We sell low-priced household goods online and through discount shops. Buyers with small flats and hard floors ask for a robot vacuum mop that sweeps, vacuums and wipes in one pass.

1. We expect to sell 200,000 a year. It is a cheap product, and price comes before features.
2. It must pass under furniture with 72 mm clear height and between legs 310 mm apart, including everything that sticks out.
3. It weighs no more than 900 g, battery included.
4. It picks up dust, hair, sand and fine crumbs, and sweeps at least 10 mm beyond its widest side, along skirting boards.
5. It wipes a strip at least 100 mm wide with a cloth that the user takes off and washes.
6. It runs 75 minutes on a charge and recharges within six hours. It uses the 5 V USB lead that we already stock, which ends in a 3.5 x 1.35 mm barrel plug.
7. It travels at 0.15 m/s or more, and gets away from walls and chair legs without help. Users can be told to close off stairs.
8. It holds at least 150 mL of dirt (about 50 g) and is emptied without tools. Nothing may fall out when it is carried or turned over.
9. Anyone can start and stop it without a phone, a remote control or any setting up.
10. The user can replace the battery with an ordinary screwdriver.
11. We are injection moulders who assemble by hand. Side actions in tools are slow and costly for us, so keep them to a very few pieces. We have no station for calibrating sensors.

The designer's answer:

**What the brief really loads**

Furniture height and price set the design. Forces are small: at about 730 g the robot weighs 7.2 N. I put roughly 2.8 N on the front support and the rest at the rear. The hard cases are a body stopped by a wall, a brush jammed by a cord, a damp cloth that drags, and a full machine turned over to change the cloth.

**Getting off a wall with one motor**

The usual answer is two geared motors with a bump switch. That adds a motor, a sensor and wiring, and the brushes still need a drive. Fixed wheels that reverse on a timer are cheaper, but tend to return to the same wall.

I put both drive wheels on one axle in a turret that can turn without end. The main shaft runs down the turret's axis, and its 14-tooth pinion drives a 16-tooth crown gear on the axle. In open travel, friction in a thrust washer holds the turret straight. When the body is blocked, the pinion walks the turret round until the wheels can roll away. No wire enters the turret.

The washer is acetal, 54 mm outside and 48 inside. At a friction of 0.2 it holds 2.8 N x 0.2 x 25.5 mm = 14 mN m. Drag at the 15 mm wheel radius reaches the shaft as 15 x 14/16 = 13 mN m per newton, so the turret stays straight up to about 1.1 N.

I estimate that the tyres can walk it round with 21 to 25 mN m if both bear alike. The washer therefore sits on two lands 3 mm wide, fore and aft, with the turret's roof relieved by 0.4 mm beside them, so the turret can rock. At a friction of 0.3 the washer would hold 21 mN m and the robot could stick. The first mouldings must stay at 0.25 or less.

**One gear train for wheels and brushes**

A 280-size motor drives a single-start worm, a 20-tooth wheel with a 15-tooth pinion below it, and a 30-tooth main gear. The ratio is 20 x 2 = 40. At 6,000 rpm the main shaft turns at 150 rpm and the axle at 131 rpm, which is 0.21 m/s on 30 mm tyres.

The motor gives 2.5 mN m. With an assumed 45 % efficiency that is 2.5 x 40 x 0.45 = 45 mN m at the main shaft. I allow 2 x 8 for the brushes and 5 to 10 for travel. The controller ends each pulse at 2 A, where the shaft sees about 120 mN m, or 8 N on a tooth at 15 mm radius. If hair locks turret and axle together, the small pinion takes 120 / 5.6 = 21 N, which is to be tested. The controller stops the robot after two seconds above 1.4 A.

Flat gears run out to both brushes. The left train starts from the step gear and the right one from the main gear, so the brushes turn in opposite senses. The worm, main gear and crown gear are acetal. The step gear and pinion that they mesh with are nylon. Behind the worm everything turns at 300 rpm or less, so greased moulded holes replace bearings, and the axle gets two nylon bushes. The 3 mm main shaft and axle are steel, knurled where parts press on.

**Sweeping and air**

The brush axes lie 171 mm apart and the bristles reach 52 mm, so they leave a 67 mm lane between them. A 70 mm nozzle, 4 mm above the floor, covers it inside a funnel 100 mm wide.

The fan stands upright with its eye facing the dust box. Lying flat, fan and motor would take 46 mm of height. A body at the brief's limit could house that, but the air would need an elbow between box and fan. Upright, the scroll uses the whole height: the base dips under it, and 0.3 mm is left below the deck.

The impeller is 36 mm across with a welded shroud. At 16,000 rpm its tips run at 30 m/s. I expect 2.1 L/s, which through 380 mm² of nozzle is 5.5 m/s. Sand and crumbs fall at about 4 m/s, so they rise. Rice and gravel will not.

**A cloth that must not steer**

A cloth fixed hard to the base would load the floor unpredictably and swing the turret. Mine hangs on a carrier that floats 1.5 mm down and 2 mm up on two posts. Two springs of 0.19 N and its own weight press it down with 0.5 N. Damp and lifted fully it bears about 0.9 N and may drag with 0.7 N. That leaves 0.4 N of the 1.1 N limit for idlers, bristles and axle bushes. Their drag is to be measured; if it is more, the carrier needs softer springs.

**Energy and control**

The drive takes about 3.3 W and the fan 3.1 W, so 75 minutes at 6.5 W need 8.1 Wh. Three AA nickel cells of 2,000 mAh hold 7.2 Wh. One protected 18650 lithium cell of 2,400 mAh holds 8.9 Wh and charges from 5 V. At 0.6 A that takes four hours plus the taper.

One board under the deck carries the button's switch, the lamp, the charging socket, the charger and both motor switches. It has no sensors to calibrate. Seven 22 AWG wires leave it on keyed plugs, and a loop in each lead lets the shell lift 75 mm. Windows in the gear housing bare the drive motor's can to the fan's air. I estimate 65 °C, to be tested.

**Pieces for a moulding shop**

At 200,000 a year nearly everything is injection moulded. Case and housings are ABS, with walls of 1.8 to 2 mm outside and 1.5 mm inside. The turret's inner walls part at axle height, so its bush seats are open halves and need no side action. Only two tools have moving sides: the worm's, for its thread, and the dust box's, for the windows in its rear wall. Gaskets, flap, screen and cloth are die-cut. Motors, cell, pins, magnets, screws and the pleated filter are bought.

**Assembly and service**

Idlers, intake lip and cloth carrier go on the base first. The drive is built as a unit with its turret and screwed to four posts, then the fan goes in, then the cell. The shell, with its board, closes the case with six screws from below. Brushes, box, lid and cloth follow. There are 33 tapping screws in two diameters.

The user lifts the lid against six magnet pairs and takes out the box. That takes about 5 N at the finger pull, which would raise the robot's tail, so the other hand steadies it. The cell lies under its own cover with one screw, and unplugs there.

**Check against the brief**

1. Cost: not costed; tools, bought pieces and assembly time must be priced before release. One drive motor and no bump or cliff sensors are the main savings.
2. Height and width: met, at 64 mm and 275 mm over the bristles.
3. Mass: met by estimate, at about 730 g.
4. Pick-up: to be tested. Side reach is met: 85.6 + 52 - 124 = 13.6 mm.
5. Wiping width: met, with a half-round cloth 121 mm wide. It pulls off two hook patches by hand; its fabric has yet to be chosen and wash-tested.
6. Running time: to be tested. A new cell gives 8.9 / 6.5 = 1.37 h or 82 minutes on paper, and an aged cell will fall below 75. That stays open: it needs a cell of more than 2,400 mAh in the same size, unless the buyer accepts the loss, which is still to be asked. Charging is met by calculation: 2.4 / 0.6 = 4 h leaves two of the six hours for the taper. The socket suits the stocked lead's 3.5 x 1.35 mm plug, but sits 2 mm below the lid's face, so the plug's reach is to be checked.
7. Speed: met, at 0.21 m/s. Escape from walls and chair legs is to be tested, as it hangs on washer friction and equal tyre loads. The robot cannot sense stairs.
8. Dirt: the box has about 190 mL of room, but dirt that settles level reaches the flap at about 80 mL. That misses the 150 mL: before release the chimney must rise from 18 mm to about 18 x 150/80 = 34 mm. Room for the flap to open and for air to reach the filter above the dirt has to be worked out, and may cost some of the 8 mm of height left under the furniture. The model doesn't have the taller chimney yet. Filling the box to 150 mL is then to be tested. Emptying without tools is met. Turning over is to be tested: the six magnet pairs hold 8.6 N, while lid (0.9 N), full box (1.1 N) and gasket (1.9 N) push with 3.9 N. Three pairs would hold 4.3 N, but box and gasket push behind the middle and would tip the lid open about its front edge, with 0.9 x 115 + 1.1 x 153 + 1.9 x 143 = 544 N mm against 4.3 x 115 = 495. Six pairs give 8.6 x 115 = 989 N mm. The 445 to spare are 1.6 times the 272 N mm from the weight of lid and full box, so a jerk of more than 1.6 g can still open the lid. Telling users to empty the box first doesn't meet the need: the lid must get a catch or stronger magnets, which the model lacks so far. The test must also show that the flap holds the dirt.
9. Control: met, with one button.
10. Battery: met, with one screw and one plug.
11. Tooling and labour: met, with two tools with side actions and no calibration.

design.py (build123d, millimetres) builds the pieces and their assembly, and ends with product, the parts list, where each made piece names the folder of its shop programs. Its other words: bodies: what moves as one, the first standing still; joins: how the copies of a body hold; joints: a tree, each at 0 in the pose drawn; after: joints that move first; loose: taken away before the rest moves; lifted: off the floor for this move; stops: copies that meet at the end of a range; couples: gears, screws, belts and cables; rolls: how it runs on the floor; springs: their two ends; cables: drawn only; order: each copy with the way it comes from, and how far; show: about six seconds of the product at work; along: threaded on before the wire is fixed; limbs: a latch, tab or flap that bends as part of its piece; yearly: how many are made in a year; spec: the ratings, loads, sizes and flows of such a product; turn: leaves its place by turning; drives: what moves each axis; tools: tool points with their payload. Part 1 of 3:

FILE: design.py
"""Ultra-thin sweeping, vacuuming and wiping robot with a bump-and-go drive. It heads toward -y."""
from functools import cache
from math import acos, atan2, cos, degrees, pi, radians, sin, sqrt, tan

from build123d import *


# ---- Moulding
WALL = 1.8  # shell and lid
BASE_WALL = 2
THIN = 1.5  # inner housings
RIB = 1  # behind faces that show
DRAFT = 1
RIB_DRAFT = 0.6
PLAY = 0.2  # between mouldings, and in running fits on the diameter
PRESS, LIGHT_PRESS = 0.05, 0.03  # interference on a steel shaft: of a gear, and of ABS
LEAD_IN = 0.3
SCREW_D, SCREW_L = 2.6, 8  # tapping screw for plastics
PILOT, CLEAR, BOSS, HEAD_ROOM = 2, 2.9, 5.6, 6.2  # its holes, its boss and the room for its head
HUB_SCREW_D, HUB_SCREW_L, HUB_PILOT, HUB_CLEAR = 2.2, 6.5, 1.7, 2.4

# ---- Skin
RADIUS = 124
HEIGHT = 64
SEAM_Z = 28.5  # the white wall ends on the black base
CREASE_Z = 61.5  # wall to shoulder
SHOULDER_Z = 62.2
LID_R = 115
LID_EDGE = 1.5
LID_GAP = 0.6
BUTTON_AT, BUTTON_D, BUTTON_RIM = (-86.5, 0), 16, 1.5
BUTTON_FLANGE, BUTTON_PLAY = 1.2, 0.35  # its play beyond both ends of the switch's travel
SOCKET_AT, SOCKET_HOLE, SOCKET_BLEND = (-87, -20), 6, 0.7
LAMP_AT, LAMP_HOLE = (-70.5, 0), 1.5
PULL_AT, PULL_D, PULL_RIM = (0, 58), 60, 4
PULL_GROOVE = (1.2, 0.6)  # round the rim: its width, and its depth
PULL_DEPTH, PULL_CROWN = 1, 1.6  # the field's middle lies just under the lid's face, and it falls away toward the rim
PULL_LIP, PULL_UNDERCUT, PULL_SEAT = 1.2, 2.5, 2  # a fingertip hooks under the rim to lift the lid
RIM_R, RIM_H = 123.5, 2  # the base's rim
FLOOR_Z, FLOOR_R = 9, 103
FLOOR_TOP = FLOOR_Z + BASE_WALL

# ---- Under the lid
DECK_Z = 57.2
DECK_UNDER = DECK_Z - WALL
LID_UNDER = HEIGHT - WALL
POD_AT, POD_SIZE, POD_Z = (-82, -4), (34, 52, 6), 62  # raised roof over the controls
PROP_D = 12  # hollow post under the middle of the lid; it takes the sprue
TAB_R, TAB_ANGLES, TAB_SIZE = 106, (30, 150, 270), (1.2, 12)
MAGNET_R, MAGNET_ANGLES, MAGNET_D, MAGNET_H = 100, (30, 90, 150, 210, 270, 330), 4, 2
MAGNET_GAP = 1  # a pair pulls with 1.4 N across it
LID_RIB_X, LID_RIB_Y = 42, -45
TOWER_R, TOWER_COUNT, TOWER_Z = 110, 6, 46  # screws that close the case
VENT_R, VENT_SIZE, VENT_FROM, VENT_STEP, VENT_COUNT = 112.5, (12, 2.4), 10, 2.2, 7  # exhaust

# ---- Turret
TURRET_Y, TURRET_D = -58, 70
TURRET_Z, TURRET_TOP = 5, 32.5
TURRET_SCREW_Y, TURRET_SCREW_Z = 22, 19
WELL_GAP = 1.5
CHAMBER = (27.7, 22, 3)  # walls round the crown gear; they carry the axle's bushes
BUSH_X, BUSH_L, BUSH_BODY, BUSH_FLANGE_D = 12, 4, (6, 6, 0.8), 9.5  # the seat of its flange; the square body keeps it from turning
END_PLAY = 0.05  # at each end of the bush between crown gear and wheel, which are pressed on against a feeler
WHEEL_D, WHEEL_W, TRACK, RIM_D, TREADS = 30, 8, 40, 25, 24
AXLE_Z = WHEEL_D / 2
SHAFT_D, AXLE_L, MAIN_L, MAIN_HEAD = 3, 47, 26, (5, 1)
TYRE_STRETCH = 0.8  # on the diameter
CLEATS, CLEAT_H, CLEAT_W, CLEAT_GAP = 6, 0.9, 2.6, 5  # round the rim; they lock the tyre both ways
WASHER_D, WASHER_BORE, WASHER_H = 54, 48, 1  # runs dry
LAND_W, LAND_RELIEF = 3, 0.4  # the washer lies on two lands, fore and aft, so that the turret rocks until both tyres bear alike
WASHER_LUG = 1.5  # two lugs turn the washer with the turret, so that it slides on the gear housing and spares the lands
PINION_Z, PINION_W, PINION_HUB = 19.5, 5, 6
CROWN_D, CROWN_BACK_OFF = 16.2, 0.25  # it stands back from the pinion for 0.27 of backlash
CROWN_TOOTH = [(6.05, 0.7, 0.35, 1.45), (6.4, 0.7, 0.75, 1.95), (7.1, 0.7, 0.45, 2.4), (7.9, 0.45, 0.4, 2.7)]  # radius, addendum, tip, root

# ---- Gearing: x runs from the main shaft along the left arm
ARM_ANGLE, ARM_L = 18, 90  # places the brushes
MODULE, FINE_MODULE, PRESSURE_ANGLE, BACKLASH = 1, 0.8, 20, 0.2  # backlash in modules
MAIN_TEETH, SMALL_TEETH, STEP_TEETH = 30, 28, 15
WORM_TEETH, PINION_TEETH, CROWN_TEETH = 20, 14, 16
WORM_D, WORM_L, WORM_GAP = 8, 15, 3  # pitch diameter, length, distance from the motor
WORM_SEAT, WORM_HUB_L = 7, 5  # on the motor's shaft; the plain hub before the thread
WORM_LEAD = pi * MODULE
TRAY_Z = TURRET_TOP + WASHER_H
TRAY_FLOOR, EAR_TOP = TRAY_Z + 1.6, TRAY_Z + 2.4
SEAT_Z, HUB_L, HUB_D = 37.3, 4.5, 5.6  # gear hubs
GEAR_LIFT, GEAR_W, WORM_WHEEL_W, STEP_HUB_L = 0.3, 3.5, 5, 10
SPLIT_Z = 44.3  # the housing parts on the motor's axis
ROOF_Z = 2 * SPLIT_Z - TRAY_FLOOR
PIN_D, PIN_Z, PIN_L, IDLER_PIN_L, STEP_PIN_L = 2, 34.5, 10, 16, 18  # ISO 2338
ARM_W, BAY_X, BAY_Y = 35, 5, -41  # inside the housing
MOTOR_X, CRADLE_X = 30, 47
COOLING_L, COOLING_Y, COOLING_RAIL = 11, -19.5, 3.4  # windows on both sides of the cradle, and the wall left beside them
SPINDLE_Z, SPINDLE_HEX, SPINDLE_LOW, SPINDLE_HIGH, BUSH_Z = 5.2, 5, 6, 8, 16

# ---- Brushes, idlers, cloth
BRUSH_R, BRUSH_ARMS = 52, 3
BRUSH_POSE = (-85, 185)  # left, right
BRUSH_HUB_D, BRUSH_HUB_Z, BRUSH_HUB_TOP, BRUSH_SEAT_Z = 16, 1.5, 8.2, 3.9
SLEEVE_D, SLEEVE_R, TUFT_Z = 4.8, 17, 4.8
TUFT_TILT = 8  # aims the tips 2 below the floor
TUFT_D, TUFT_FROM, TUFT_BEND, TUFT_SPREAD = 2.4, 8.5, 25, 9
IDLER_X, IDLER_Y, IDLER_D, IDLER_W, IDLER_SCREW = 77, 40, 24, 8, 17.3
HOOD_SIZE, HOOD_H, HOOD_LUG = (13, 30, 3), 15.5, (19, 5.5, 1)
PAD_Y, PAD_R, CLOTH_H, CARRIER_H = 37, 61, 2, 1.6  # half-round cloth and its carrier
CARRIER_TOP = CLOTH_H + CARRIER_H
PATCH_SIZE, PATCH_H, PATCH_SEAT, PATCH_AT = (36, 30, 3), 1, 0.6, (21, 55)  # the hooks sink into the pile
MOP_DROP, MOP_LIFT = 1.5, 2  # the carrier floats
GUIDE_AT, GUIDE_D, GUIDE_PLAY, GUIDE_Z = (42, 74), 5.2, 0.7, 18  # its two posts, and the roof of their spring pockets
GUIDE_TOP = GUIDE_Z + THIN + MOP_DROP
SPRING_D, SPRING_WIRE, SPRING_COILS, SPRING_FREE = 6.7, 0.4, 16, 17.8  # 0.056 N/mm, 0.19 N as fitted
SPRING_L = GUIDE_Z - CARRIER_TOP
SCREW_FLANGE = (8, 0.6)  # of the screws on which the carrier hangs

# ---- Air path
INTAKE_Y, INTAKE_SIZE, NOZZLE_Z = 28, (70, 5.5, 2.5), 4
LIP_REAR, LIP_TIP, LIP_FOOT, LIP_GAP = (37, 32.7), (50, 12), 7, 0.3  # a corner and a tip of the funnel round the nozzle
LIP_PEGS = [(s * x, y) for x, y in ((22, 37), (50.5, 19.3)) for s in (-1, 1)]
PEG_D, PEG_HEAD = 2.2, (3.8, 0.8)  # staked over the lip
BOX_Y, BOX_SIZE, BOX_Z = 38, (116, 56, 5, 14), 12.4  # width, depth, radius, cut corner; 200 mL inside
BOX_TOP = DECK_UNDER
WELL_SIZE, WELL_RIB_X, WELL_RIB_Y = (124, 58.4, 4, 17.5), 40, 52
CHIMNEY_Z, OUTLET_SIZE = 32, (38, 20, 3)
FLAP_SIZE, FLAP_H, FLAP_NECK, FLAP_EYE = (75, 10, 2), 0.5, 5.5, 9  # silicone of 40 Shore A
FLAP_PEG_AT, FLAP_PEG_D, FLAP_PEG_HEAD = (22, -21.2), 3, (4.8, 0.8)  # staked over its eyes
PEDESTAL = (7.5, 9, 3)  # under each peg, against the front wall
LUG_OUT, LUG_W, CATCH_Z, CATCH = 1.5, 6, 43.5, 0.6  # the cover's latch
LATCH_W, LATCH_T, LATCH_TAB = 13, 1.4, (4, 5.5)  # its finger tab flares out and down
TOE_W, TOE_Z, TOE_SLIDE = 12, 53, 2  # the cover pivots on a lug at its other end, and slides off it
LATCH_ROOM, LATCH_ROOM_Z = (8, 18, 2), 33  # notch in the deck and the well
GRIP_X, GRIP_SIZE, GRIP_DEPTH = 16, (20, 16, 4), 7
FRAME_SIZE, FRAME_DEPTH, FRAME_BAR = (58, 38, 2), 10, 2
EAR_SIZE, EAR_H, NUB_X, NUB_D, NUB_H = (81, 6, 1.5), 1, 38, 3, 0.8  # sprung ears that key the frame and click it in
FRAME_PAD_AT, FRAME_PAD_H, FRAME_PULL = (27.2, 13), 0.85, (16, 1.2, 0.3)
SCREEN_SIZE, SCREEN_H, PLEATS = (55, 35, 1.5), 0.5, 16
FOAM, FOAM_WEB, FOAM_SQUEEZE = 2, 3, 0.6  # soft polyurethane, 4 kPa at this squeeze: 1.9 N under the box, 1.5 N behind it
FAN_Y, FAN_Z = 86.3, 29.9  # the fan motor's face
IMPELLER_D, IMPELLER_Z, IMPELLER_H, BLADES, EYE_D = 36, 2.4, 13.3, 9, 20
IMPELLER_BACK, BLADE_TIP_Z, BLADE_NECK_Z, SHROUD_WALL = 1.3, 7, 9.5, 1.1  # the shroud closes the blades as a cone
NECK_D, INLET_L, INLET_GAP = 23.2, 2.3, 0.5  # the shroud's neck runs round a ring on the fan plate, which seals it
TONGUE_R, SCROLL_STEP, SCROLL_H, THROAT = 19.2, 1.5, 16.5, 14  # the volute grows by a step in each quarter turn
SCROLL_TOP, SCROLL_REACH = TONGUE_R + 3 * SCROLL_STEP, 25.4
SCROLL_SCREW_OUT, SCROLL_SCREW_TURNS, SLEEVE_L = 3.7, (45, 135, 225), 14  # degrees from the tongue
SUMP_AT, SUMP_SIZE, SUMP_Z = (0, 76), (50, 26, 4), CARRIER_TOP + MOP_LIFT  # the base dips under the fan
GUARD_W = 2.4  # bar across the fan's eye, against fingers when the box is out
FAN_PLATE_W, FOOT_X, FOOT_Y, FOOT_Z, FOOT_SIZE = 70, 30, 76, 20, (9, 1.7, 0.3)

# ---- Electrics
CELL_D, CELL_L, CELL_AT = 18.6, 69, (5, -3.5, 21)  # protected 18650
POCKET_SIZE, POCKET_Z, LEDGE = (84, 20.4, 2), 31.7, 0.8
HATCH_H, HATCH_SCREW_X, HATCH_END, TONGUE_W, CELL_PAD = 1.6, 46, 50.5, 9, (50, 12, 2)
LEAD_SOCKET_X, LEAD_SOCKET_Z, LEAD_SOCKET_BACK = -38.5, 27.5, 4  # the cell's plug, behind the battery cover
CLIP_X, FAN_CLIP_AT, WIRE_D, PINCH = 20, (-44, 86), 1.3, 0.2  # pairs of posts that grip the motor leads of 22 AWG
SLACK_R = 12  # one loop in each lead lets the shell lift 75 off the base
BOARD_AT, BOARD_SIZE, BOARD_Z, BOARD_H = (-84, 6), (34, 68, 2), 48.4, 1.6
BOARD_TOP = BOARD_Z + BOARD_H
BOARD_SCREWS = [(-73, -22), (-92, 14)]
PLUG_Y, PLUG_PITCH, PLUG_HOLE = 35, 2.5, 1  # JST XH
HEADER_W, HEADER_Y, HEADER_H, PLUG_H = 5.75, -0.525, 7, 9.8
PLUGS = {"cell": (-84, 3), "drive": (-94.5, 2), "fan": (-73.5, 2)}  # x and poles
SWITCH_H, SWITCH_PINS, SWITCH_TRAVEL = 9.5, (6.5, 4.5), 0.25  # tactile switch 6 x 6
SOCKET_H, SOCKET_PINS = 12, 5  # upright socket for a 3.5 x 1.35 barrel plug
LAMP_PINS = 2.54
# Can motors: diameter, flats, length, end cap, terminals, shaft length, boss diameter, boss height
MOTOR_280 = (24.2, 18.3, 30.8, 6, 3.5, 10, 8, 2)
MOTOR_130 = (20.1, 15.1, 25, 5, 3, 9, 6.1, 1.6)
MOTOR_SHAFT = 2


def polar(r, angle, about=(0, 0)):
    return about[0] + r * cos(radians(angle)), about[1] + r * sin(radians(angle))


def lean(height, draft=DRAFT):
    return height * tan(radians(draft))


def right_arm(x, y):
    """The mirror image, on the right arm of the gear housing, of a place on the left arm."""
    return polar(y, 90 - 2 * ARM_ANGLE, polar(x, 180 - 2 * ARM_ANGLE))


def on_base(x, y):
    """Where a place of the gear housing lies on the base."""
    return polar(y, 90 + ARM_ANGLE, polar(x, ARM_ANGLE, (0, TURRET_Y)))


def centres(a, b):
    return MODULE * (a + b) / 2


# The step gear drives the main gear and the left train, so that the brushes turn in opposite senses.
MAIN_AT = (0, 0)
LEFT_AT = [(ARM_L - centres(MAIN_TEETH, SMALL_TEETH) - k * centres(SMALL_TEETH, SMALL_TEETH), 0) for k in (1, 0)]
RIGHT_AT = [right_arm(k * centres(MAIN_TEETH, MAIN_TEETH), 0) for k in (1, 2)]
SPINDLES_AT = [(ARM_L, 0), right_arm(ARM_L, 0)]
STEP_X = (centres(STEP_TEETH, MAIN_TEETH) ** 2 - centres(STEP_TEETH, SMALL_TEETH) ** 2 + LEFT_AT[0][0] ** 2) / (2 * LEFT_AT[0][0])
STEP_AT = (STEP_X, -sqrt(centres(STEP_TEETH, MAIN_TEETH) ** 2 - STEP_X ** 2))
WORM_Y = STEP_AT[1] - (MODULE * WORM_TEETH + WORM_D) / 2
BAY_END = MOTOR_X + MOTOR_280[2] + 2 * PLAY
CLOSE_OUT, HUMP_OUT, MOUNT_OUT = 3, 4.3, 6.5  # screws outside the housing's inner face
CLOSE_AT = [(12, BAY_Y - HUMP_OUT), (CRADLE_X, BAY_Y - HUMP_OUT), (82, ARM_W / 2 + CLOSE_OUT),
            right_arm(82, -ARM_W / 2 - CLOSE_OUT), right_arm(40, ARM_W / 2 + CLOSE_OUT)]
MOUNT_AT = [(24, BAY_Y - MOUNT_OUT), (68, ARM_W / 2 + MOUNT_OUT), right_arm(68, ARM_W / 2 + MOUNT_OUT), right_arm(62, -ARM_W / 2 - MOUNT_OUT)]
TOWERS_AT = [polar(TOWER_R, k * 360 / TOWER_COUNT) for k in range(TOWER_COUNT)]
MAGNETS_AT = [polar(MAGNET_R, a) for a in MAGNET_ANGLES]
BRUSHES_AT = [on_base(*p) for p in SPINDLES_AT]
IDLERS_AT = [(IDLER_X, IDLER_Y), (-IDLER_X, IDLER_Y)]
IDLER_SCREWS = [(x, y + s * IDLER_SCREW) for x, y in IDLERS_AT for s in (-1, 1)]
FEET_AT = [(FOOT_X, FOOT_Y), (-FOOT_X, FOOT_Y)]
SCROLL_SCREWS = [polar(TONGUE_R + SCROLL_STEP * a / 90 + SCROLL_SCREW_OUT, -a) for a in SCROLL_SCREW_TURNS]
GUIDES_AT, PATCHES_AT, FLAP_PEGS = ([(x, y), (-x, y)] for x, y in (GUIDE_AT, PATCH_AT, FLAP_PEG_AT))
POCKET_AT = (0, CELL_AT[1])
PULL_R = PULL_D / 2 - PULL_RIM + PULL_UNDERCUT + PULL_SEAT
DECK_MAGNET_Z = LID_UNDER - 2 * MAGNET_H - MAGNET_GAP
CHIMNEY_AT = (0, INTAKE_Y - BOX_Y)
PEDESTALS_AT = [(x, y - 1) for x, y in FLAP_PEGS]
FLAP_ROOT = FLAP_PEG_AT[1] + FLAP_EYE / 2
LATCH_AT = (WELL_SIZE[0] / 2, BOX_Y)
CROWN_X = FINE_MODULE * PINION_TEETH / 2 + CROWN_BACK_OFF
SPOUT_H = FAN_Y - SCROLL_H - (BOX_Y + BOX_SIZE[1] / 2 - lean(BOX_TOP - FAN_Z)) - FOAM + FOAM_SQUEEZE
SPOUT = Pos(0, 0, SPOUT_H) * Rot(-DRAFT, 0, 0)  # the gasket's seat on the fan plate leans as the box's wall does


# ---- Features that several pieces share

def rounded(size, *places, grow=0):
    """Rectangles (width, depth, corner radius), grown all round."""
    with BuildSketch() as outline:
        with Locations(*places or [(0, 0)]):
            RectangleRounded(size[0] + 2 * grow, size[1] + 2 * grow, max(size[2] + grow, 0.3))
    return outline.sketch


def keyed(size, at=(0, 0), grow=0):
    """A rounded rectangle with one front corner cut, so that the dust box goes into its well one way only."""
    w, d, corner = size[0] / 2 + grow, size[1] / 2 + grow, size[3] + grow * (2 - sqrt(2))
    with BuildSketch() as outline:
        with Locations(at):
            Polygon((-w, corner - d), (corner - w, -d), (w, -d), (w, d), (-w, d), align=None)
        fillet(outline.vertices(), size[2] + grow)
    return outline.sketch


def discs(d, *places):
    with BuildSketch() as outline:
        with Locations(*places or [(0, 0)]):
            Circle(d / 2)
    return outline.sketch


def drafted(outline, z0, z1, draft=RIB_DRAFT, mode=Mode.ADD):
    """Extrudes an outline from z0 to z1; it narrows on the way by the draft."""
    body = extrude(outline, abs(z1 - z0), taper=draft, mode=Mode.PRIVATE)
    add((body if z1 > z0 else body.mirror(Plane.XY)).moved(Pos(0, 0, z0)), mode=mode)


def cut(outline, z0, z1, draft=RIB_DRAFT):
    drafted(outline, z0, z1, draft, Mode.SUBTRACT)


def bore(d, z0, z1, *places, lead_in=LEAD_IN, draft=0):
    """Pin holes from z0 to z1, chamfered at z0."""
    step = lead_in if z1 > z0 else -lead_in
    with BuildPart() as pin:
        turned((0, z0), (d / 2 + lead_in, z0), (d / 2, z0 + step), (d / 2 - lean(abs(z1 - z0), draft), z1), (0, z1))
    with Locations(*places or [(0, 0)]):
        add(pin.part, mode=Mode.SUBTRACT)


def pilot(z0, z1, *places):
    """Cored holes for the tapping screws."""
    bore(PILOT + 0.06, z0, z1, *places, draft=0.5)


def pegs(d, head, z0, z1, places, staked):
    """Pegs through a piece that lies from z0 to z1; they are moulded plain and staked after fitting."""
    head_d, head_h = head[0], head[1] if z1 > z0 else -head[1]
    drafted(discs(d, *places), z0, z1 + (0 if staked else head_h * (head_d / d) ** 2))
    if staked:
        drafted(discs(head_d, *places), z1, z1 + head_h, 5)


def turned(*points, rounds=None, mode=Mode.ADD):
    """Revolves a section of (radius, height) points about z; rounds gives the radius at some of its corners."""
    with BuildSketch(Plane.XZ) as section:
        Polygon(*points, align=None)
        for k, radius in (rounds or {}).items():
            fillet(section.vertices().sort_by_distance((*points[k], 0))[0], radius)
    revolve(section.sketch, Axis.Z, mode=mode)


@cache
def gear_outline(module, teeth):
    """Involute spur teeth; the first lies on +x."""
    pitch = module * teeth / 2
    base, tip, root = pitch * cos(radians(PRESSURE_ANGLE)), pitch + module, pitch - 1.25 * module

    def flank(r, side):
        turn = lambda a: tan(a) - a
        half = module * (pi - BACKLASH) / 4 / pitch + turn(radians(PRESSURE_ANGLE)) - turn(acos(min(base / r, 1)))
        return polar(r, side * degrees(half))

    with BuildSketch() as tooth:
        with BuildLine():
            for side in (1, -1):
                ThreePointArc(flank(base, side), flank(pitch, side), flank(tip, side))
                Line(flank(root - module / 2, side), flank(base, side))
            Line(flank(tip, 1), flank(tip, -1))
            Line(flank(root - module / 2, 1), flank(root - module / 2, -1))
        make_face()
    with BuildSketch() as outline:
        Circle(root)
        with PolarLocations(0, teeth):
            add(tooth.sketch)
    return outline.sketch


def dished(inner, outer, z0, z1):
    """Cores a ring out of a wheel's face, from z0 to z1."""
    slope = lean(abs(z1 - z0), 3)
    turned((inner, z0), (outer, z0), (outer - slope, z1), (inner + slope, z1), mode=Mode.SUBTRACT)


def flat_gear(teeth, z, hub_d):
    """A toothed rim on a central web, its underside at z."""
    drafted(gear_outline(MODULE, teeth), z, z + GEAR_W, 0)
    rim, deep = MODULE * (teeth / 2 - 1.25) - 1.8, (GEAR_W - THIN) / 2
    dished(hub_d / 2, rim, z, z + deep)
    dished(hub_d / 2, rim, z + GEAR_W, z + GEAR_W - deep)


# ---- Case

def pod_room():
    with BuildPart() as room:
        drafted(rounded(POD_SIZE, POD_AT, grow=-WALL), DECK_UNDER, POD_Z - WALL, DRAFT)
        drafted(discs(PROP_D - 2 * WALL), DECK_UNDER, LID_UNDER - WALL, DRAFT)
    return room.part


def shell_room():
    inside, recess = RADIUS - WALL, LID_R + LID_GAP + THIN
    with BuildPart() as room:
        turned((0, SEAM_Z), (inside, SEAM_Z), (inside - lean(CREASE_Z - SEAM_Z), CREASE_Z - WALL + 0.1), (recess, SHOULDER_Z - WALL + 0.1),
               (recess - 0.1, DECK_UNDER), (0, DECK_UNDER), rounds={2: 0.5, 3: 0.5})
    return room.part


def make_shell():
    recess = LID_R + LID_GAP
    with BuildPart() as shell:
        turned((0, SEAM_Z), (RADIUS, SEAM_Z), (RADIUS - lean(CREASE_Z - SEAM_Z), CREASE_Z), (recess, SHOULDER_Z), (0, SHOULDER_Z), rounds={2: 1.2})
        add(shell_room(), mode=Mode.SUBTRACT)
        with BuildSketch(mode=Mode.PRIVATE) as ties:  # from each screw boss to the wall
            with PolarLocations((TOWER_R + RADIUS) / 2 + 0.3, TOWER_COUNT):
                Rectangle(RADIUS - TOWER_R - 3.4, RIB + 0.2)
        drafted(ties.sketch, CREASE_Z - 0.8, TOWER_Z + 3)
        cut(discs(2 * recess), SHOULDER_Z, DECK_Z, DRAFT)
        drafted(discs(BOSS + 0.2, *TOWERS_AT), DECK_UNDER, TOWER_Z)
        pilot(TOWER_Z, DECK_UNDER + 0.5, *TOWERS_AT)
        # pod over the board, post under the lid
        drafted(rounded(POD_SIZE, POD_AT), DECK_Z, POD_Z, DRAFT)
        drafted(discs(PROP_D), DECK_Z, LID_UNDER, DRAFT)
        add(pod_room(), mode=Mode.SUBTRACT)
        drafted(discs(BOSS + 0.2, *BOARD_SCREWS), POD_Z - WALL, BOARD_TOP)
        pilot(BOARD_TOP, POD_Z - WALL + 0.5, *BOARD_SCREWS)
        for d, at in ((BUTTON_D + 2 * PLAY, BUTTON_AT), (SOCKET_HOLE + PLAY, SOCKET_AT), (3, LAMP_AT)):
            bore(d, POD_Z - WALL, POD_Z, at)
        # opening for the dust box, slots and magnet seats for the lid
        cut(keyed(WELL_SIZE, (0, BOX_Y), 0.3), DECK_Z, DECK_UNDER, DRAFT)
        cut(rounded(LATCH_ROOM, LATCH_AT), DECK_Z, DECK_UNDER, DRAFT)
        cut(tabs(0.3), DECK_Z, DECK_UNDER, DRAFT)
        drafted(discs(MAGNET_D + 2.4, *MAGNETS_AT), DECK_Z, DECK_MAGNET_Z + MAGNET_H)
        bore(MAGNET_D + 0.1, DECK_MAGNET_Z + MAGNET_H, DECK_MAGNET_Z, *MAGNETS_AT)
    return shell.part


def tabs(grow=0):
    with BuildSketch() as outline:
        with Locations([Rot(0, 0, a) * Pos(TAB_R, 0) for a in TAB_ANGLES]):
            RectangleRounded(TAB_SIZE[0] + 2 * grow, TAB_SIZE[1] + 2 * grow, 0.4)
    return outline.sketch


def make_lid():
    top, lip = LID_R - lean(HEIGHT - DECK_Z), HEIGHT - PULL_LIP
    ring, field, (wide, deep) = PULL_D / 2, PULL_D / 2 - PULL_RIM, PULL_GROOVE
    with BuildPart() as window:  # the finger pull's opening, undercut from below, and the groove round its rim
        turned((0, LID_UNDER), (field + PULL_UNDERCUT, LID_UNDER), (field + PULL_UNDERCUT - 0.6, lip), (field, lip), (field + 0.3, HEIGHT),
               (ring, HEIGHT), (ring + 0.2, HEIGHT - deep), (ring + wide - 0.2, HEIGHT - deep), (ring + wide, HEIGHT), (ring + wide, HEIGHT + 1), (0, HEIGHT + 1),
               rounds={4: 0.8, 5: 0.4})
    with BuildPart() as mouth:
        turned((0, LID_UNDER), (SOCKET_HOLE / 2, LID_UNDER), (SOCKET_HOLE / 2, HEIGHT), (SOCKET_HOLE, HEIGHT), (SOCKET_HOLE, HEIGHT + 1), (0, HEIGHT + 1), rounds={2: SOCKET_BLEND})
    with BuildPart() as lid:
        turned((0, HEIGHT), (top, HEIGHT), (LID_R, DECK_Z), (LID_R - WALL, DECK_Z), (top - WALL, LID_UNDER), (0, LID_UNDER), rounds={1: LID_EDGE, 4: 0.5})
        # ribs stand on the deck and hold the dust box down
        drafted(rounded((RIB, 200, 0.3), (LID_RIB_X, 0), (-LID_RIB_X, 0)), LID_UNDER, DECK_Z)
        drafted(rounded((150, RIB, 0.3), (0, LID_RIB_Y)), LID_UNDER, DECK_Z + 1)
        drafted(tabs(), LID_UNDER, DECK_UNDER - 1.5)
        drafted(discs(MAGNET_D + 2.2, *MAGNETS_AT), LID_UNDER, LID_UNDER - MAGNET_H)
        bore(MAGNET_D + 0.1, LID_UNDER - MAGNET_H, LID_UNDER, *MAGNETS_AT, lead_in=0.2)
        # a collar behind the groove centres the finger pull
        drafted(discs(2 * (PULL_R + PLAY / 2 + RIB), PULL_AT), LID_UNDER, LID_UNDER - THIN)
        bore(2 * PULL_R + PLAY, LID_UNDER - THIN, LID_UNDER, PULL_AT, lead_in=0.2)
        with Locations(PULL_AT):
            add(window.part, mode=Mode.SUBTRACT)
        bore(BUTTON_D + 0.6, HEIGHT, LID_UNDER, BUTTON_AT)
        with Locations(SOCKET_AT):
            add(mouth.part, mode=Mode.SUBTRACT)
        bore(LAMP_HOLE, HEIGHT, LID_UNDER, LAMP_AT, lead_in=0.1)
    return lid.part


def make_finger_pull():
    """A plain, slightly crowned field under the lid's rim; z = 0 is the lid's face."""
    edge, low = PULL_R - PULL_SEAT, -PULL_DEPTH - PULL_CROWN
    with BuildPart() as pull:
        with BuildSketch(Plane.XZ):
            with BuildLine():
                for drop in (0, THIN):
                    TangentArc((0, -PULL_DEPTH - drop), (edge - 0.2, low - drop), tangent=(1, 0))
                Polyline((edge - 0.2, low), (edge, -WALL), (PULL_R, -WALL), (PULL_R - lean(PULL_CROWN + THIN), low - THIN), (edge - 0.2, low - THIN))
                Line((0, -PULL_DEPTH), (0, -PULL_DEPTH - THIN))
            make_face()
        revolve(axis=Axis.Z)
    return pull.part


def make_button():
    """z = 0 is the board's face. The stem lies on the switch; the flange keeps the cap under the pod, and the skirt keeps it upright."""
    r, top, flange = BUTTON_D / 2, HEIGHT - BOARD_TOP, POD_Z - WALL - BUTTON_PLAY - BOARD_TOP
    field, skirt = r - BUTTON_RIM, SWITCH_TRAVEL + BUTTON_PLAY
    with BuildPart() as button:
        turned((0, top), (field - 0.6, top - 0.1), (field - 0.3, top - 0.4), (field, top - 0.4), (field + 0.3, top), (r - 0.1, top), (r, flange),
               (r + BUTTON_FLANGE, flange), (r + BUTTON_FLANGE, flange - BUTTON_FLANGE), (r, flange - BUTTON_FLANGE), (r - 0.1, skirt), (r - 1.2, skirt),
               (r - 1.4, top - 1.6), (1.45, top - 1.6), (1.35, SWITCH_H), (0, SWITCH_H), rounds={5: 0.6})
    return button.part


@cache
def bowl(inset, top):
    """The base's outer body, or what lies inset within it, up to the height top."""
    slope = atan2(SEAM_Z - RIM_H - FLOOR_Z, RIM_R - FLOOR_R)
    knee, rim = FLOOR_R - inset * tan(slope / 2), RIM_R - 1.6 * inset
    rim_z = FLOOR_Z + inset + (rim - knee) * tan(slope)
    with BuildPart() as body:
        turned((0, FLOOR_Z + inset), (knee, FLOOR_Z + inset), (rim, rim_z), (rim + lean(top - rim_z), top), (0, top), rounds={1: 5 - inset})
        drafted(rounded(SUMP_SIZE, SUMP_AT, grow=-inset), FLOOR_Z + inset, SUMP_Z + inset, 2)
    return body.part


def pocket_notch():
    """Passes the battery lead with its plug, and takes the hatch's tongue."""
    with BuildPart() as notch:
        drafted(rounded((10, TONGUE_W + 1.6, 0.5), (-POCKET_SIZE[0] / 2 + 0.5, POCKET_AT[1])), POCKET_Z + 3, FLOOR_TOP)
    return notch.part


def hatch_outline(grow=0):
    start, end = -POCKET_SIZE[0] / 2, HATCH_END
    return rounded((end - start, POCKET_SIZE[1] + 2 * LEDGE, 2), ((start + end) / 2, POCKET_AT[1]), grow=grow)


@cache
def base_hollows():
    """All that opens to the underside."""
    with BuildSketch() as vents:
        with Locations([Rot(0, 0, 90 + s * (VENT_FROM + k * VENT_STEP)) * Pos(VENT_R, 0) for s in (-1, 1) for k in range(VENT_COUNT)]):
            RectangleRounded(*VENT_SIZE, 0.8)
    with BuildPart() as hollows:
        drafted(discs(TURRET_D + 2 * WELL_GAP, (0, TURRET_Y)), FLOOR_Z, TRAY_Z, DRAFT)
        drafted(rounded(POCKET_SIZE, POCKET_AT), FLOOR_Z, POCKET_Z, DRAFT)
        drafted(hatch_outline(), FLOOR_Z, FLOOR_Z + HATCH_H, DRAFT)
        drafted(rounded(INTAKE_SIZE, (0, INTAKE_Y), grow=0.1), NOZZLE_Z, FLOOR_TOP, DRAFT)
        drafted(discs(HEAD_ROOM + 0.8, *TOWERS_AT), FLOOR_Z, TOWER_Z - BASE_WALL)
        drafted(discs(3.6, *[on_base(*p) for p in MOUNT_AT]), FLOOR_Z, TRAY_Z - SCREW_L - THIN)
        drafted(discs(SPRING_D + 1, *GUIDES_AT), FLOOR_Z, GUIDE_Z)
        drafted(vents.sketch, FLOOR_Z, SEAM_Z - 1)
    return hollows.part


def clips(*places):
    thick = 1.4
    return rounded((4, thick, 0.4), *[(x, y + s * (2 * WIRE_D - PINCH + thick) / 2) for x, y in places for s in (-1, 1)])


def box_body(grow=0, floor=0):
    """The dust box's outer body, grown sideways and with its bottom raised."""
    with BuildPart() as body:
        drafted(keyed(BOX_SIZE, grow=grow), BOX_TOP, BOX_Z + floor, DRAFT)
    return body.part


def make_base(staked=True):
    """The pegs of the intake lip are moulded plain and staked after fitting."""
    posts = [on_base(*p) for p in MOUNT_AT]
    lip, root, well_top = RADIUS - WALL - 0.3, FLOOR_Z, DECK_UNDER - PLAY
    motor_end, motor_under = FAN_Y + MOTOR_130[2], FAN_Z - MOTOR_130[1] / 2
    with BuildPart() as inner:
        # well for the dust box, open toward the fan; its ribs guide and carry the box
        drafted(keyed(WELL_SIZE, (0, BOX_Y), BASE_WALL), root, well_top)
        cut(keyed(WELL_SIZE, (0, BOX_Y), lean(well_top - root, RIB_DRAFT)), well_top, root)
        cut(rounded(LATCH_ROOM, LATCH_AT), well_top, LATCH_ROOM_Z)
        cut(rounded((FAN_PLATE_W + 2, 10, 1), (0, BOX_Y + WELL_SIZE[1] / 2)), well_top, root)
        drafted(rounded((2, WELL_SIZE[1] + 2.4, 0.3), (WELL_RIB_X, BOX_Y), (-WELL_RIB_X, BOX_Y)), root, well_top - 8)
        drafted(rounded((WELL_SIZE[0] + 2.4, 2, 0.3), (0, WELL_RIB_Y)), root, well_top - 8)
        with Locations((0, BOX_Y)):
            add(box_body(PLAY), mode=Mode.SUBTRACT)
        # screw towers, posts for the gear housing and the fan, cradle and stop for the fan motor
        drafted(discs(HEAD_ROOM + 4, *TOWERS_AT), FLOOR_Z, TOWER_Z + 1.5)
        drafted(discs(BOSS + 2 * lean(TRAY_Z - FLOOR_Z, RIB_DRAFT), *posts), FLOOR_Z, TRAY_Z)
        drafted(discs(BOSS + 0.3, *FEET_AT), root, FOOT_Z)
        drafted(rounded((10, 1.8, 0.3), (0, motor_end + 1.3)), FLOOR_Z, motor_under + 3.5)
        drafted(rounded((1.6, 9, 0.3), (0, motor_end - 3.8)), FLOOR_Z, motor_under - 0.1)
        add(bowl(BASE_WALL / 2, HEIGHT), mode=Mode.INTERSECT)
    with BuildPart() as base:
        add(bowl(0, SEAM_Z))
        drafted(discs(2 * lip), SEAM_Z, SEAM_Z + 3, 2)  # centres the shell
        add(bowl(BASE_WALL, SEAM_Z + 3), mode=Mode.SUBTRACT)
        add(inner.part)
        # turret well, cell pocket with its screw boss, cable clips, spring pockets, nozzle, pegs
        drafted(discs(TURRET_D + 2 * (WELL_GAP + WALL), (0, TURRET_Y)), FLOOR_TOP, TRAY_Z, DRAFT)
        drafted(rounded(POCKET_SIZE, POCKET_AT, grow=WALL), FLOOR_TOP, POCKET_Z + WALL, DRAFT)
        drafted(rounded((11, POCKET_SIZE[1] + 4.6, 2), (HATCH_SCREW_X + 1, POCKET_AT[1])), FLOOR_TOP, FLOOR_TOP + 1.4)
        drafted(discs(BOSS + 0.2, (HATCH_SCREW_X, POCKET_AT[1])), FLOOR_TOP, FLOOR_TOP + SCREW_L)
        drafted(clips((CLIP_X, POCKET_AT[1]), (-CLIP_X, POCKET_AT[1])), POCKET_Z + WALL, POCKET_Z + WALL + 4)
        drafted(clips(FAN_CLIP_AT), FLOOR_TOP, FLOOR_TOP + 4)
        drafted(discs(SPRING_D + 1 + 2 * WALL, *GUIDES_AT), FLOOR_TOP, GUIDE_Z + THIN)
        drafted(rounded(INTAKE_SIZE, (0, INTAKE_Y), grow=THIN + 0.1), FLOOR_Z, NOZZLE_Z, DRAFT)
        pegs(PEG_D, PEG_HEAD, FLOOR_Z, FLOOR_Z - THIN, LIP_PEGS, staked)
        add(base_hollows(), mode=Mode.SUBTRACT)
        add(pocket_notch(), mode=Mode.SUBTRACT)
        # brush bushes, each inside a lip against hair
        drafted(discs(BRUSH_HUB_D + 4.4, *BRUSHES_AT), FLOOR_Z + 1, FLOOR_Z - 1.5)
        cut(discs(BRUSH_HUB_D + 2, *BRUSHES_AT), FLOOR_Z - 1.5, FLOOR_Z)
        drafted(discs(SPINDLE_LOW + 3.6, *BRUSHES_AT), FLOOR_TOP, BUSH_Z)
        cut(discs(SPINDLE_LOW + PLAY, *BRUSHES_AT), BUSH_Z, FLOOR_Z)
        bore(SPINDLE_LOW, BUSH_Z, BUSH_Z - 1, *BRUSHES_AT, lead_in=0.6)
        # idler windows, and kerbs that locate the hoods
        cut(rounded((IDLER_W + 2, IDLER_D + 1.6, 1), *IDLERS_AT), FLOOR_Z, FLOOR_TOP, DRAFT)
        drafted(rounded((1.4, HOOD_LUG[1], 0.3), *[(x + s * (HOOD_LUG[0] / 2 + 0.8), y) for x, y in IDLERS_AT for s in (-1, 1)]), FLOOR_TOP, FLOOR_TOP + 2)
        # guide holes, screw holes
        bore(GUIDE_D + GUIDE_PLAY, GUIDE_Z, GUIDE_Z + THIN, *GUIDES_AT, lead_in=0.1)
        bore(CLEAR, FLOOR_Z, FLOOR_TOP, *IDLER_SCREWS, lead_in=0.1)
        bore(BOSS + PLAY, TOWER_Z + 1.5, TOWER_Z, *TOWERS_AT)
        bore(CLEAR, TOWER_Z, TOWER_Z - BASE_WALL, *TOWERS_AT, lead_in=0.1)
        pilot(TRAY_Z, TRAY_Z - SCREW_L, *posts)
        pilot(FOOT_Z, FLOOR_TOP, *FEET_AT)
        pilot(FLOOR_Z + HATCH_H, FLOOR_TOP + SCREW_L - 1.2, (HATCH_SCREW_X, POCKET_AT[1]))
    return base.part


def make_hatch():
    """Battery cover; z = 0 is its outer face."""
    start, y = -POCKET_SIZE[0] / 2 + PLAY, POCKET_AT[1]
    over = BASE_WALL + 0.1
    with BuildPart() as hatch:
        drafted(hatch_outline(-PLAY), 0, HATCH_H, DRAFT)
        drafted(rounded((1.8, TONGUE_W, 0.3), (start + 0.9, y)), HATCH_H, over, 0)
        drafted(rounded((4.4, TONGUE_W, 0.3), (start - 0.4, y)), over, over + 1.3, 0)
        # two stiffening ribs; saddles and end stops for the cell
        drafted(rounded((POCKET_SIZE[0] - 8, 1.2, 0.3), *[(0, y + s * (POCKET_SIZE[1] / 2 - 1.2)) for s in (-1, 1)]), HATCH_H, HATCH_H + 3)
        drafted(rounded((1.2, 12, 0.3), *[(CELL_AT[0] + s * CELL_L / 3, y) for s in (-1, 1)]), HATCH_H, HATCH_H + 3)
        with Locations((CELL_AT[0], y, CELL_AT[2] - FLOOR_Z)):
            Cylinder(CELL_D / 2, CELL_L, rotation=(0, 90, 0), mode=Mode.SUBTRACT)
        drafted(rounded((1.2, 8, 0.3), *[(CELL_AT[0] + s * (CELL_L / 2 + 1), y) for s in (-1, 1)]), HATCH_H, HATCH_H + 3)
        bore(CLEAR, 0, HATCH_H, (HATCH_SCREW_X, y), lead_in=0.1)
    return hatch.part


# ---- Gear housing: its gears are greased, and the slow shafts run in greased moulded holes

def housing_outline(grow=0):
    with BuildSketch() as outline:
        for x, y in SPINDLES_AT:
            with Locations((x / 2, y / 2)):
                SlotCenterToCenter(ARM_L, ARM_W + 2 * grow, rotation=degrees(atan2(y, x)))
        add(rounded((BAY_END - BAY_X, -BAY_Y, 2), ((BAY_X + BAY_END) / 2, BAY_Y / 2), grow=grow))
    return outline.sketch


def ears(places, d, reach):
    """Lugs round screws beside the housing, each running in toward its wall."""
    with BuildSketch() as outline:
        for x, y in places:
            across = 90 if x > 0 else 90 - 2 * ARM_ANGLE
            inward = across if y * sin(radians(across)) + x * cos(radians(across)) < 0 else across + 180
            with Locations(polar(reach / 2, inward, (x, y))):
                SlotCenterToCenter(reach, d, rotation=inward)
    return outline.sketch


def motor_walls(z0):
    """The wall that takes the motor's boss and the rib that cradles its can, from z0 to the split."""
    can, boss = MOTOR_280[0], MOTOR_280[6]
    with BuildPart() as walls:
        drafted(rounded((1.6, 22.5, 0.3), (MOTOR_X - 0.8, BAY_Y + 10.5)), z0, SPLIT_Z)
        drafted(rounded((1.6, 28.5, 0.3), (CRADLE_X, BAY_Y + 13.5)), z0, SPLIT_Z)
        with Locations((MOTOR_X, WORM_Y, SPLIT_Z)):
            Cylinder(boss / 2 + 0.05, 6, rotation=(0, 90, 0), mode=Mode.SUBTRACT)
        with Locations((CRADLE_X, WORM_Y, SPLIT_Z)):
            Cylinder(can / 2 + 0.05, 6, rotation=(0, 90, 0), mode=Mode.SUBTRACT)
    return walls.part


def terminal_notch(side):
    with BuildPart() as notch:
        drafted(rounded((6, 19, 0.5), (BAY_END + 1.5, WORM_Y)), SPLIT_Z, SPLIT_Z + side * 4.4, 2)
    return notch.part


def cooling_windows(y0, y1):
    """They lay the motor's can bare to the air that the fan drives round the case."""
    return rounded((COOLING_L, y1 - y0, 1), *[(CRADLE_X + s * (COOLING_L / 2 + THIN), (y0 + y1) / 2) for s in (-1, 1)])


def make_gear_tray():
    seat, pins = SEAT_Z - 0.1, [*LEFT_AT, *RIGHT_AT, STEP_AT]
    with BuildPart() as tray:
        drafted(housing_outline(THIN + 0.1), TRAY_Z, SPLIT_Z)
        drafted(discs(TURRET_D + 2 * (WELL_GAP + WALL)), TRAY_Z, TRAY_FLOOR)  # shuts the turret's well against the exhaust, and bears on the thrust washer
        drafted(ears(MOUNT_AT, BOSS + 3, MOUNT_OUT - 2), TRAY_Z, EAR_TOP)
        drafted(ears(CLOSE_AT[:2], 2.6, HUMP_OUT - 2), TRAY_Z, SPLIT_Z)
        cut(cooling_windows(BAY_Y - 2.5, BAY_Y + 2), SPLIT_Z, TRAY_Z + COOLING_RAIL)
        drafted(discs(BOSS + 0.2, *CLOSE_AT), TRAY_Z, SPLIT_Z)
        cut(housing_outline(), SPLIT_Z, TRAY_FLOOR)
        cut(cooling_windows(BAY_Y + 2, COOLING_Y), TRAY_FLOOR, TRAY_Z)
        add(motor_walls(TRAY_FLOOR))
        add(terminal_notch(-1), mode=Mode.SUBTRACT)
        # seats of the gears
        drafted(discs(HUB_D, *pins), TRAY_FLOOR, seat)
        drafted(discs(SHAFT_D + 3.6, MAIN_AT), TRAY_FLOOR, seat)
        drafted(discs(SPINDLE_HIGH + 3.2, *SPINDLES_AT), TRAY_FLOOR, seat)
        bore(PIN_D - LIGHT_PRESS, seat, PIN_Z, *pins)
        bore(SHAFT_D + PLAY, TRAY_Z, seat, MAIN_AT)
        cut(discs(SPINDLE_HIGH + PLAY, *SPINDLES_AT), seat, TRAY_Z)
        bore(SPINDLE_HIGH, seat, seat - 1, *SPINDLES_AT, lead_in=0.4)
        # cups that slip over the base's posts, screw holes
        drafted(discs(BOSS + 2.8, *MOUNT_AT), TRAY_Z, TRAY_Z - 1.5)
        bore(BOSS + PLAY, TRAY_Z - 1.5, TRAY_Z, *MOUNT_AT)
        bore(CLEAR, EAR_TOP, TRAY_Z, *MOUNT_AT, lead_in=0.1)
        pilot(SPLIT_Z, TRAY_FLOOR, *CLOSE_AT)
    return tray.part


def hump_outline(grow=0):
    depth = 27
    with BuildSketch() as outline:
        add(rounded((BAY_END - BAY_X, depth, 2), ((BAY_X + BAY_END) / 2, BAY_Y + depth / 2), grow=grow))
        add(discs(MODULE * (WORM_TEETH + 2) + 1.6 + 2 * grow, STEP_AT))
    return outline.sketch


def hump_room():
    with BuildPart() as room:
        drafted(hump_outline(), SPLIT_Z, ROOF_Z)
    return room.part


def make_gear_cover():
    top, roof, seat = SPLIT_Z + THIN, ROOF_Z, SEAT_Z + HUB_L + PLAY
    step_seat, pins = SEAT_Z + STEP_HUB_L + PLAY, [*LEFT_AT, *RIGHT_AT]
    with BuildPart() as cover:
        drafted(housing_outline(THIN), SPLIT_Z, top)
        drafted(ears(CLOSE_AT, BOSS + 0.2, 2.5), SPLIT_Z, top)
        drafted(hump_outline(THIN - 0.1), top, roof + THIN)
        add(hump_room(), mode=Mode.SUBTRACT)
        cut(cooling_windows(BAY_Y - 3, COOLING_Y), roof + THIN, SPLIT_Z + COOLING_RAIL)
        add(motor_walls(roof))
        add(terminal_notch(1), mode=Mode.SUBTRACT)
        drafted(discs(HUB_D, *pins), SPLIT_Z, seat)
        drafted(discs(HUB_D, STEP_AT), roof, step_seat)
        drafted(discs(SHAFT_D + 3.6, MAIN_AT), SPLIT_Z, seat)
        drafted(discs(SPINDLE_HIGH + 3.2, *SPINDLES_AT), SPLIT_Z, seat)
        bore(PIN_D + 0.1, seat, PIN_Z + PIN_L + PLAY, *pins)
        bore(PIN_D + 0.1, step_seat, PIN_Z + STEP_PIN_L + PLAY, STEP_AT)
        bore(SHAFT_D + PLAY, seat, top, MAIN_AT)
        cut(discs(SPINDLE_HIGH + PLAY, *SPINDLES_AT), seat, top)
        bore(SPINDLE_HIGH, seat, seat + 1, *SPINDLES_AT, lead_in=0.4)
        bore(CLEAR, top, SPLIT_Z, *CLOSE_AT, lead_in=0.1)
    return cover.part


def spur_gear(teeth, hole):
    """z = 0 is the hub's underside."""
    with BuildPart() as gear:
        flat_gear(teeth, GEAR_LIFT, HUB_D + 0.8)
        drafted(discs(HUB_D), 0, HUB_L, 0)
        bore(hole, 0, HUB_L)
    return gear.part


def make_main_gear():
    return spur_gear(MAIN_TEETH, SHAFT_D - PRESS)


def make_large_idler_gear():
    return spur_gear(MAIN_TEETH, PIN_D + PLAY)


def make_small_idler_gear():
    return spur_gear(SMALL_TEETH, PIN_D + PLAY)


def make_step_gear():
    """Worm wheel over a pinion; z = 0 is the hub's underside."""
    step = SPLIT_Z - SEAT_Z - WORM_WHEEL_W / 2
    top = step + WORM_WHEEL_W
    with BuildPart() as gear:
        drafted(gear_outline(MODULE, STEP_TEETH), GEAR_LIFT, step, 0)
        drafted(gear_outline(MODULE, WORM_TEETH), step, top, 0)
        dished(1, 7, top, step + THIN)
        dished(1, 4.7, top, GEAR_LIFT + THIN)
        drafted(discs(HUB_D - 0.4), 0, STEP_HUB_L)
        bore(PIN_D + PLAY, 0, STEP_HUB_L)
    return gear.part


def make_worm():
    """Single start, right hand, 7 degrees of lead; it runs in the wheel's straight teeth with 0.1 of backlash. Its groove crosses +x at each whole lead from z = 0."""
    pitch, tip, root = WORM_D / 2, WORM_D / 2 + MODULE, WORM_D / 2 - 1.25 * MODULE
    hub = root - 0.2
    half = lambda r: WORM_LEAD / 4 + BACKLASH * MODULE / 2 + (r - pitch) * tan(radians(PRESSURE_ANGLE))
    with BuildPart() as groove:
        with BuildSketch(Plane.XZ):
            Polygon((root, -half(root)), (tip + 0.2, -half(tip + 0.2)), (tip + 0.2, half(tip + 0.2)), (root, half(root)), align=None)
        with BuildLine():
            Helix(WORM_LEAD, WORM_LEAD, pitch)
        sweep(is_frenet=True)
    with BuildPart() as worm:
        turned((0, 0), (hub, 0), (hub, WORM_HUB_L), (tip, WORM_HUB_L + 1), (tip, WORM_L - 1.5), (hub, WORM_L - 0.5), (hub, WORM_L), (0, WORM_L))
        for k in range(1, round(WORM_L / WORM_LEAD) + 1):
            with Locations((0, 0, k * WORM_LEAD)):
                add(groove.part, mode=Mode.SUBTRACT)
        bore(MOTOR_SHAFT - PRESS, 0, WORM_SEAT)
        cut(discs(MOTOR_SHAFT + 0.4), WORM_L, WORM_SEAT)
    return worm.part


def make_spindle():
    """Brush spindle with its gear; z = 0 is the end of the hexagon."""
    z = lambda height: height - SPINDLE_Z
    low, high, hex_l, top = SPINDLE_LOW / 2, SPINDLE_HIGH / 2, 3.5, z(SPLIT_Z + THIN)
    with BuildPart() as spindle:
        flat_gear(MAIN_TEETH, z(SEAT_Z + GEAR_LIFT), SPINDLE_HIGH + 2)
        turned((0, hex_l), (low - 0.08, hex_l), (low, z(BUSH_Z)), (high - 0.06, z(TRAY_Z - 1)), (high, z(SEAT_Z)), (high + 1, z(SEAT_Z)),
               (high + 1, z(SEAT_Z + HUB_L)), (high, z(SEAT_Z + HUB_L)), (high - 0.05, top - LEAD_IN), (high - LEAD_IN, top), (0, top))
        with BuildSketch(mode=Mode.PRIVATE) as hexagon:
            RegularPolygon(SPINDLE_HEX / 2, 6, major_radius=False)
        drafted(hexagon.sketch, hex_l, 0)
        cut(discs(SPINDLE_HIGH - 2.6), top, z(BUSH_Z - 1), 2.4)
        bore(HUB_PILOT + 0.05, 0, z(BUSH_Z - 2.5), lead_in=0.2, draft=0.5)
    return spindle.part


# ---- Turret

def make_main_shaft():
    """Headed, knurled under the pinion and the main gear; z = 0 is the face under the head."""
    r, (head_d, head_h) = SHAFT_D / 2, MAIN_HEAD
    with BuildPart() as shaft:
        turned((0, -head_h), (head_d / 2, -head_h), (head_d / 2, 0), (r, 0), (r, MAIN_L - LEAD_IN), (r - LEAD_IN, MAIN_L), (0, MAIN_L), rounds={1: 0.3})
    return shaft.part


def make_axle():
    """Knurled under both wheels and the crown gear."""
    with BuildPart() as axle:
        Cylinder(SHAFT_D / 2, AXLE_L)
        chamfer(axle.edges().filter_by(GeomType.CIRCLE), LEAD_IN)
    return axle.part

def make_pinion():
    with BuildPart() as pinion:
        drafted(gear_outline(FINE_MODULE, PINION_TEETH), 0, PINION_W, 0)
        drafted(discs(HUB_D + 0.6), PINION_W, PINION_HUB)
        bore(SHAFT_D - PRESS, 0, PINION_HUB)
    return pinion.part


def make_crown_gear():
    """z = 0 is the pitch plane; the teeth point to +z, the first lies on +x."""
    root = -1.25 * FINE_MODULE
    back = CROWN_X - (BUSH_X - THIN - END_PLAY)
    with BuildPart() as tooth:
        for r, addendum, tip_w, root_w in CROWN_TOOTH:
            with BuildSketch(Plane.YZ.offset(r)):
                Polygon((-root_w / 2, root), (root_w / 2, root), (tip_w / 2, addendum), (-tip_w / 2, addendum), align=None)
        loft(ruled=True)
    with BuildPart() as crown:
        drafted(discs(CROWN_D), root, root - THIN)
        with PolarLocations(0, CROWN_TEETH):
            add(tooth.part)
        drafted(discs(HUB_D + 0.4), root, 2.5)
        drafted(discs(HUB_D + 0.4), root, back)
        bore(SHAFT_D - PRESS, back, 2.5)
    return crown.part


def make_axle_bush():
    """z = 0 is the seat of its flange; the body runs through the chamber's wall, toward +z."""
    with BuildPart() as bush:
        drafted(discs(BUSH_FLANGE_D), 0, -THIN)
        drafted(rounded(BUSH_BODY), 0, BUSH_L - THIN)
        bore(SHAFT_D + PLAY, -THIN, BUSH_L - THIN, lead_in=0.2)
    return bush.part


def bush_notch(z0, grow, length):
    """Half of a square seat along the axle, on the side of z0."""
    half = BUSH_BODY[0] / 2 + grow
    cut(rounded((length, 2 * half + 0.06, 0.3)), AXLE_Z, AXLE_Z + (half if z0 > AXLE_Z else -half))


def chamber(z0):
    """Half of the walls round the crown gear, from z0 to the axle, with its seats for the bushes."""
    with BuildPart() as walls:
        drafted(rounded(CHAMBER, grow=lean(abs(z0 - AXLE_Z), RIB_DRAFT)), z0, AXLE_Z)
        cut(rounded(CHAMBER, grow=-WALL), AXLE_Z, z0)
        bush_notch(z0, 0.02, TRACK)
    return walls.part


TURRET_SCREWS = [(0, TURRET_SCREW_Y), (0, -TURRET_SCREW_Y)]


def make_turret():
    rim, roof, hub = TURRET_Z + THIN, TURRET_TOP - THIN, PINION_Z + PINION_HUB + 0.3
    with BuildSketch() as relief:  # under the thrust washer, on both sides of its lands
        Circle(WASHER_D / 2 + 0.5)
        Circle((WASHER_BORE - PLAY) / 2, mode=Mode.SUBTRACT)
        Rectangle(LAND_W, TURRET_D, mode=Mode.SUBTRACT)
    with BuildPart() as turret:
        drafted(discs(TURRET_D), rim, TURRET_TOP, DRAFT)
        cut(discs(TURRET_D - 2 * THIN), rim, roof, DRAFT)
        add(chamber(roof))
        drafted(discs(SHAFT_D + 3.6), roof, hub)
        drafted(discs(BOSS + 0.2, *TURRET_SCREWS), roof, TURRET_SCREW_Z)
        drafted(discs(WASHER_BORE - PLAY), TURRET_TOP, TURRET_TOP + 0.7, 3)  # centres the thrust washer
        cut(discs(WASHER_BORE - 2.6), TURRET_TOP + 0.7, TURRET_TOP, 3)
        cut(rounded((LAND_W + 2 * PLAY, WASHER_D, 0.3)), TURRET_TOP + 0.7, TURRET_TOP, 3)  # gaps for its lugs
        cut(relief.sketch, TURRET_TOP, TURRET_TOP - LAND_RELIEF, 3)
        bore(SHAFT_D + PLAY, hub, TURRET_TOP)
        pilot(TURRET_SCREW_Z, roof, *TURRET_SCREWS)
    return turret.part


def make_turret_cover():
    rim = TURRET_Z + THIN
    with BuildPart() as cover:
        turned((0, TURRET_Z), (TURRET_D / 2 - 0.8, TURRET_Z), (TURRET_D / 2, TURRET_Z + 0.8), (TURRET_D / 2, rim), (0, rim))
        drafted(discs(TURRET_D - 2 * THIN - PLAY), rim, rim + 1.5, 5)  # spigot
        cut(discs(TURRET_D - 2 * THIN - 2.6), rim + 1.5, rim)
        add(chamber(rim))
        # two ribs keep the bushes' flanges against the walls
        drafted(rounded((1.3, BUSH_FLANGE_D + 3, 0.3), *[(s * (BUSH_X - THIN - 0.7), 0) for s in (-1, 1)]), rim, AXLE_Z)
        bush_notch(rim, 0.5, 2 * BUSH_X - THIN)
        drafted(discs(HEAD_ROOM + 2.8, *TURRET_SCREWS), rim, TURRET_SCREW_Z)
        cut(discs(HEAD_ROOM, *TURRET_SCREWS), TURRET_Z, TURRET_SCREW_Z - THIN)
        bore(CLEAR, TURRET_SCREW_Z, TURRET_SCREW_Z - THIN, *TURRET_SCREWS, lead_in=0.1)
        cut(rounded((WHEEL_W + 1.6, WHEEL_D - 3, 1), (TRACK / 2, 0), (-TRACK / 2, 0)), rim, TURRET_Z, DRAFT)
    return cover.part


def make_thrust_washer():
    with BuildPart() as washer:
        drafted(discs(WASHER_D), 0, WASHER_H, 0)
        cut(discs(WASHER_BORE), 0, WASHER_H, 0)
        drafted(rounded((LAND_W, 2 * WASHER_LUG, 0.5), (0, WASHER_BORE / 2), (0, -WASHER_BORE / 2)), 0, WASHER_H, 0)
    return washer.part


def cleats(grow=0):
    """The broken rib round the middle of the rim."""
    with BuildSketch() as outline:
        Circle(RIM_D / 2 + CLEAT_H + grow)
        with PolarLocations(RIM_D / 2, CLEATS, 180 / CLEATS):
            Rectangle(2 * CLEAT_H + 0.4, CLEAT_GAP - 2 * grow, mode=Mode.SUBTRACT)
    with BuildPart() as rib:
        for side in (1, -1):
            drafted(outline.sketch, 0, side * (CLEAT_W / 2 + grow), DRAFT)
    return rib.part


def make_wheel():
    """z = 0 is its middle; the hub reaches in to the bush."""
    r, half, hub = RIM_D / 2, WHEEL_W / 2, BUSH_X + BUSH_L - THIN + END_PLAY - TRACK / 2
    with BuildPart() as wheel:
        turned((0, -half), (r - 0.06, -half), (r, 0), (r - 0.06, half - 0.5), (r - 0.5, half), (0, half))
        add(cleats())
        dished(HUB_D / 2 + 0.3, r - THIN, half, THIN - half)
        drafted(discs(HUB_D + 0.4), -half, hub)
        bore(SHAFT_D - PRESS, hub, half)
    return wheel.part


def make_tyre():
    """Stretched onto the rim, with a pocket for each cleat; z = 0 is its middle."""
    half, inner = WHEEL_W / 2, (RIM_D - TYRE_STRETCH) / 2
    with BuildSketch() as tread:
        Circle(WHEEL_D / 2)
        with PolarLocations(WHEEL_D / 2, TREADS, 180 / TREADS):
            Rectangle(1.2, 1.1, mode=Mode.SUBTRACT)
    with BuildPart() as tyre:
        for side in (1, -1):
            drafted(tread.sketch, 0, side * half)
        turned((0, -half), (inner + 0.05, -half), (inner, 0), (inner + 0.05, half), (0, half), mode=Mode.SUBTRACT)
        add(cleats(0.05), mode=Mode.SUBTRACT)
    return tyre.part


# ---- Idlers, brushes, cloth

def make_idler_wheel():
    r, half = IDLER_D / 2, IDLER_W / 2
    with BuildPart() as wheel:
        turned((0, -half), (r - 0.15, -half), (r, 0), (r - 0.15, half), (0, half), rounds={1: 0.8, 3: 0.8})
        for side in (1, -1):
            dished(HUB_D / 2 - 0.3, r - 1.8, side * half, side * THIN / 2)
            drafted(discs(HUB_D - 0.6), side * half, side * (half + 0.8))
        bore(PIN_D + PLAY, half + 0.8, -half - 0.8)
    return wheel.part


def make_idler_hood():
    """Covers the wheel and holds its pin down on the floor of the base; z = 0 is that floor."""
    screws = [(0, IDLER_SCREW), (0, -IDLER_SCREW)]
    with BuildPart() as hood:
        drafted(rounded(HOOD_SIZE), 0, HOOD_H, DRAFT)
        drafted(rounded(HOOD_LUG), 0, PIN_D + THIN, DRAFT)
        drafted(discs(BOSS + 0.2, *screws), 0, SCREW_L)
        cut(rounded(HOOD_SIZE, grow=-THIN), 0, HOOD_H - THIN, DRAFT)
        cut(rounded((IDLER_PIN_L + PLAY, PIN_D + PLAY, 0.3)), 0, PIN_D)
        pilot(0, SCREW_L - 1.2, *screws)
    return hood.part


def on_tuft(r):
    """A point of the tuft's centre line, r from the brush's axis; its root lies at z = 0."""
    return Vector(r, 0, -lean(r - TUFT_FROM, TUFT_TILT))


def across_tuft(r):
    return Plane(on_tuft(r), x_dir=(0, 1, 0), z_dir=(1, 0, 0))


def tuft_root(r):
    with BuildPart() as root:
        for at in (TUFT_FROM, r):
            with BuildSketch(across_tuft(at)):
                Circle(TUFT_D / 2)
        loft(ruled=True)
    return root.part
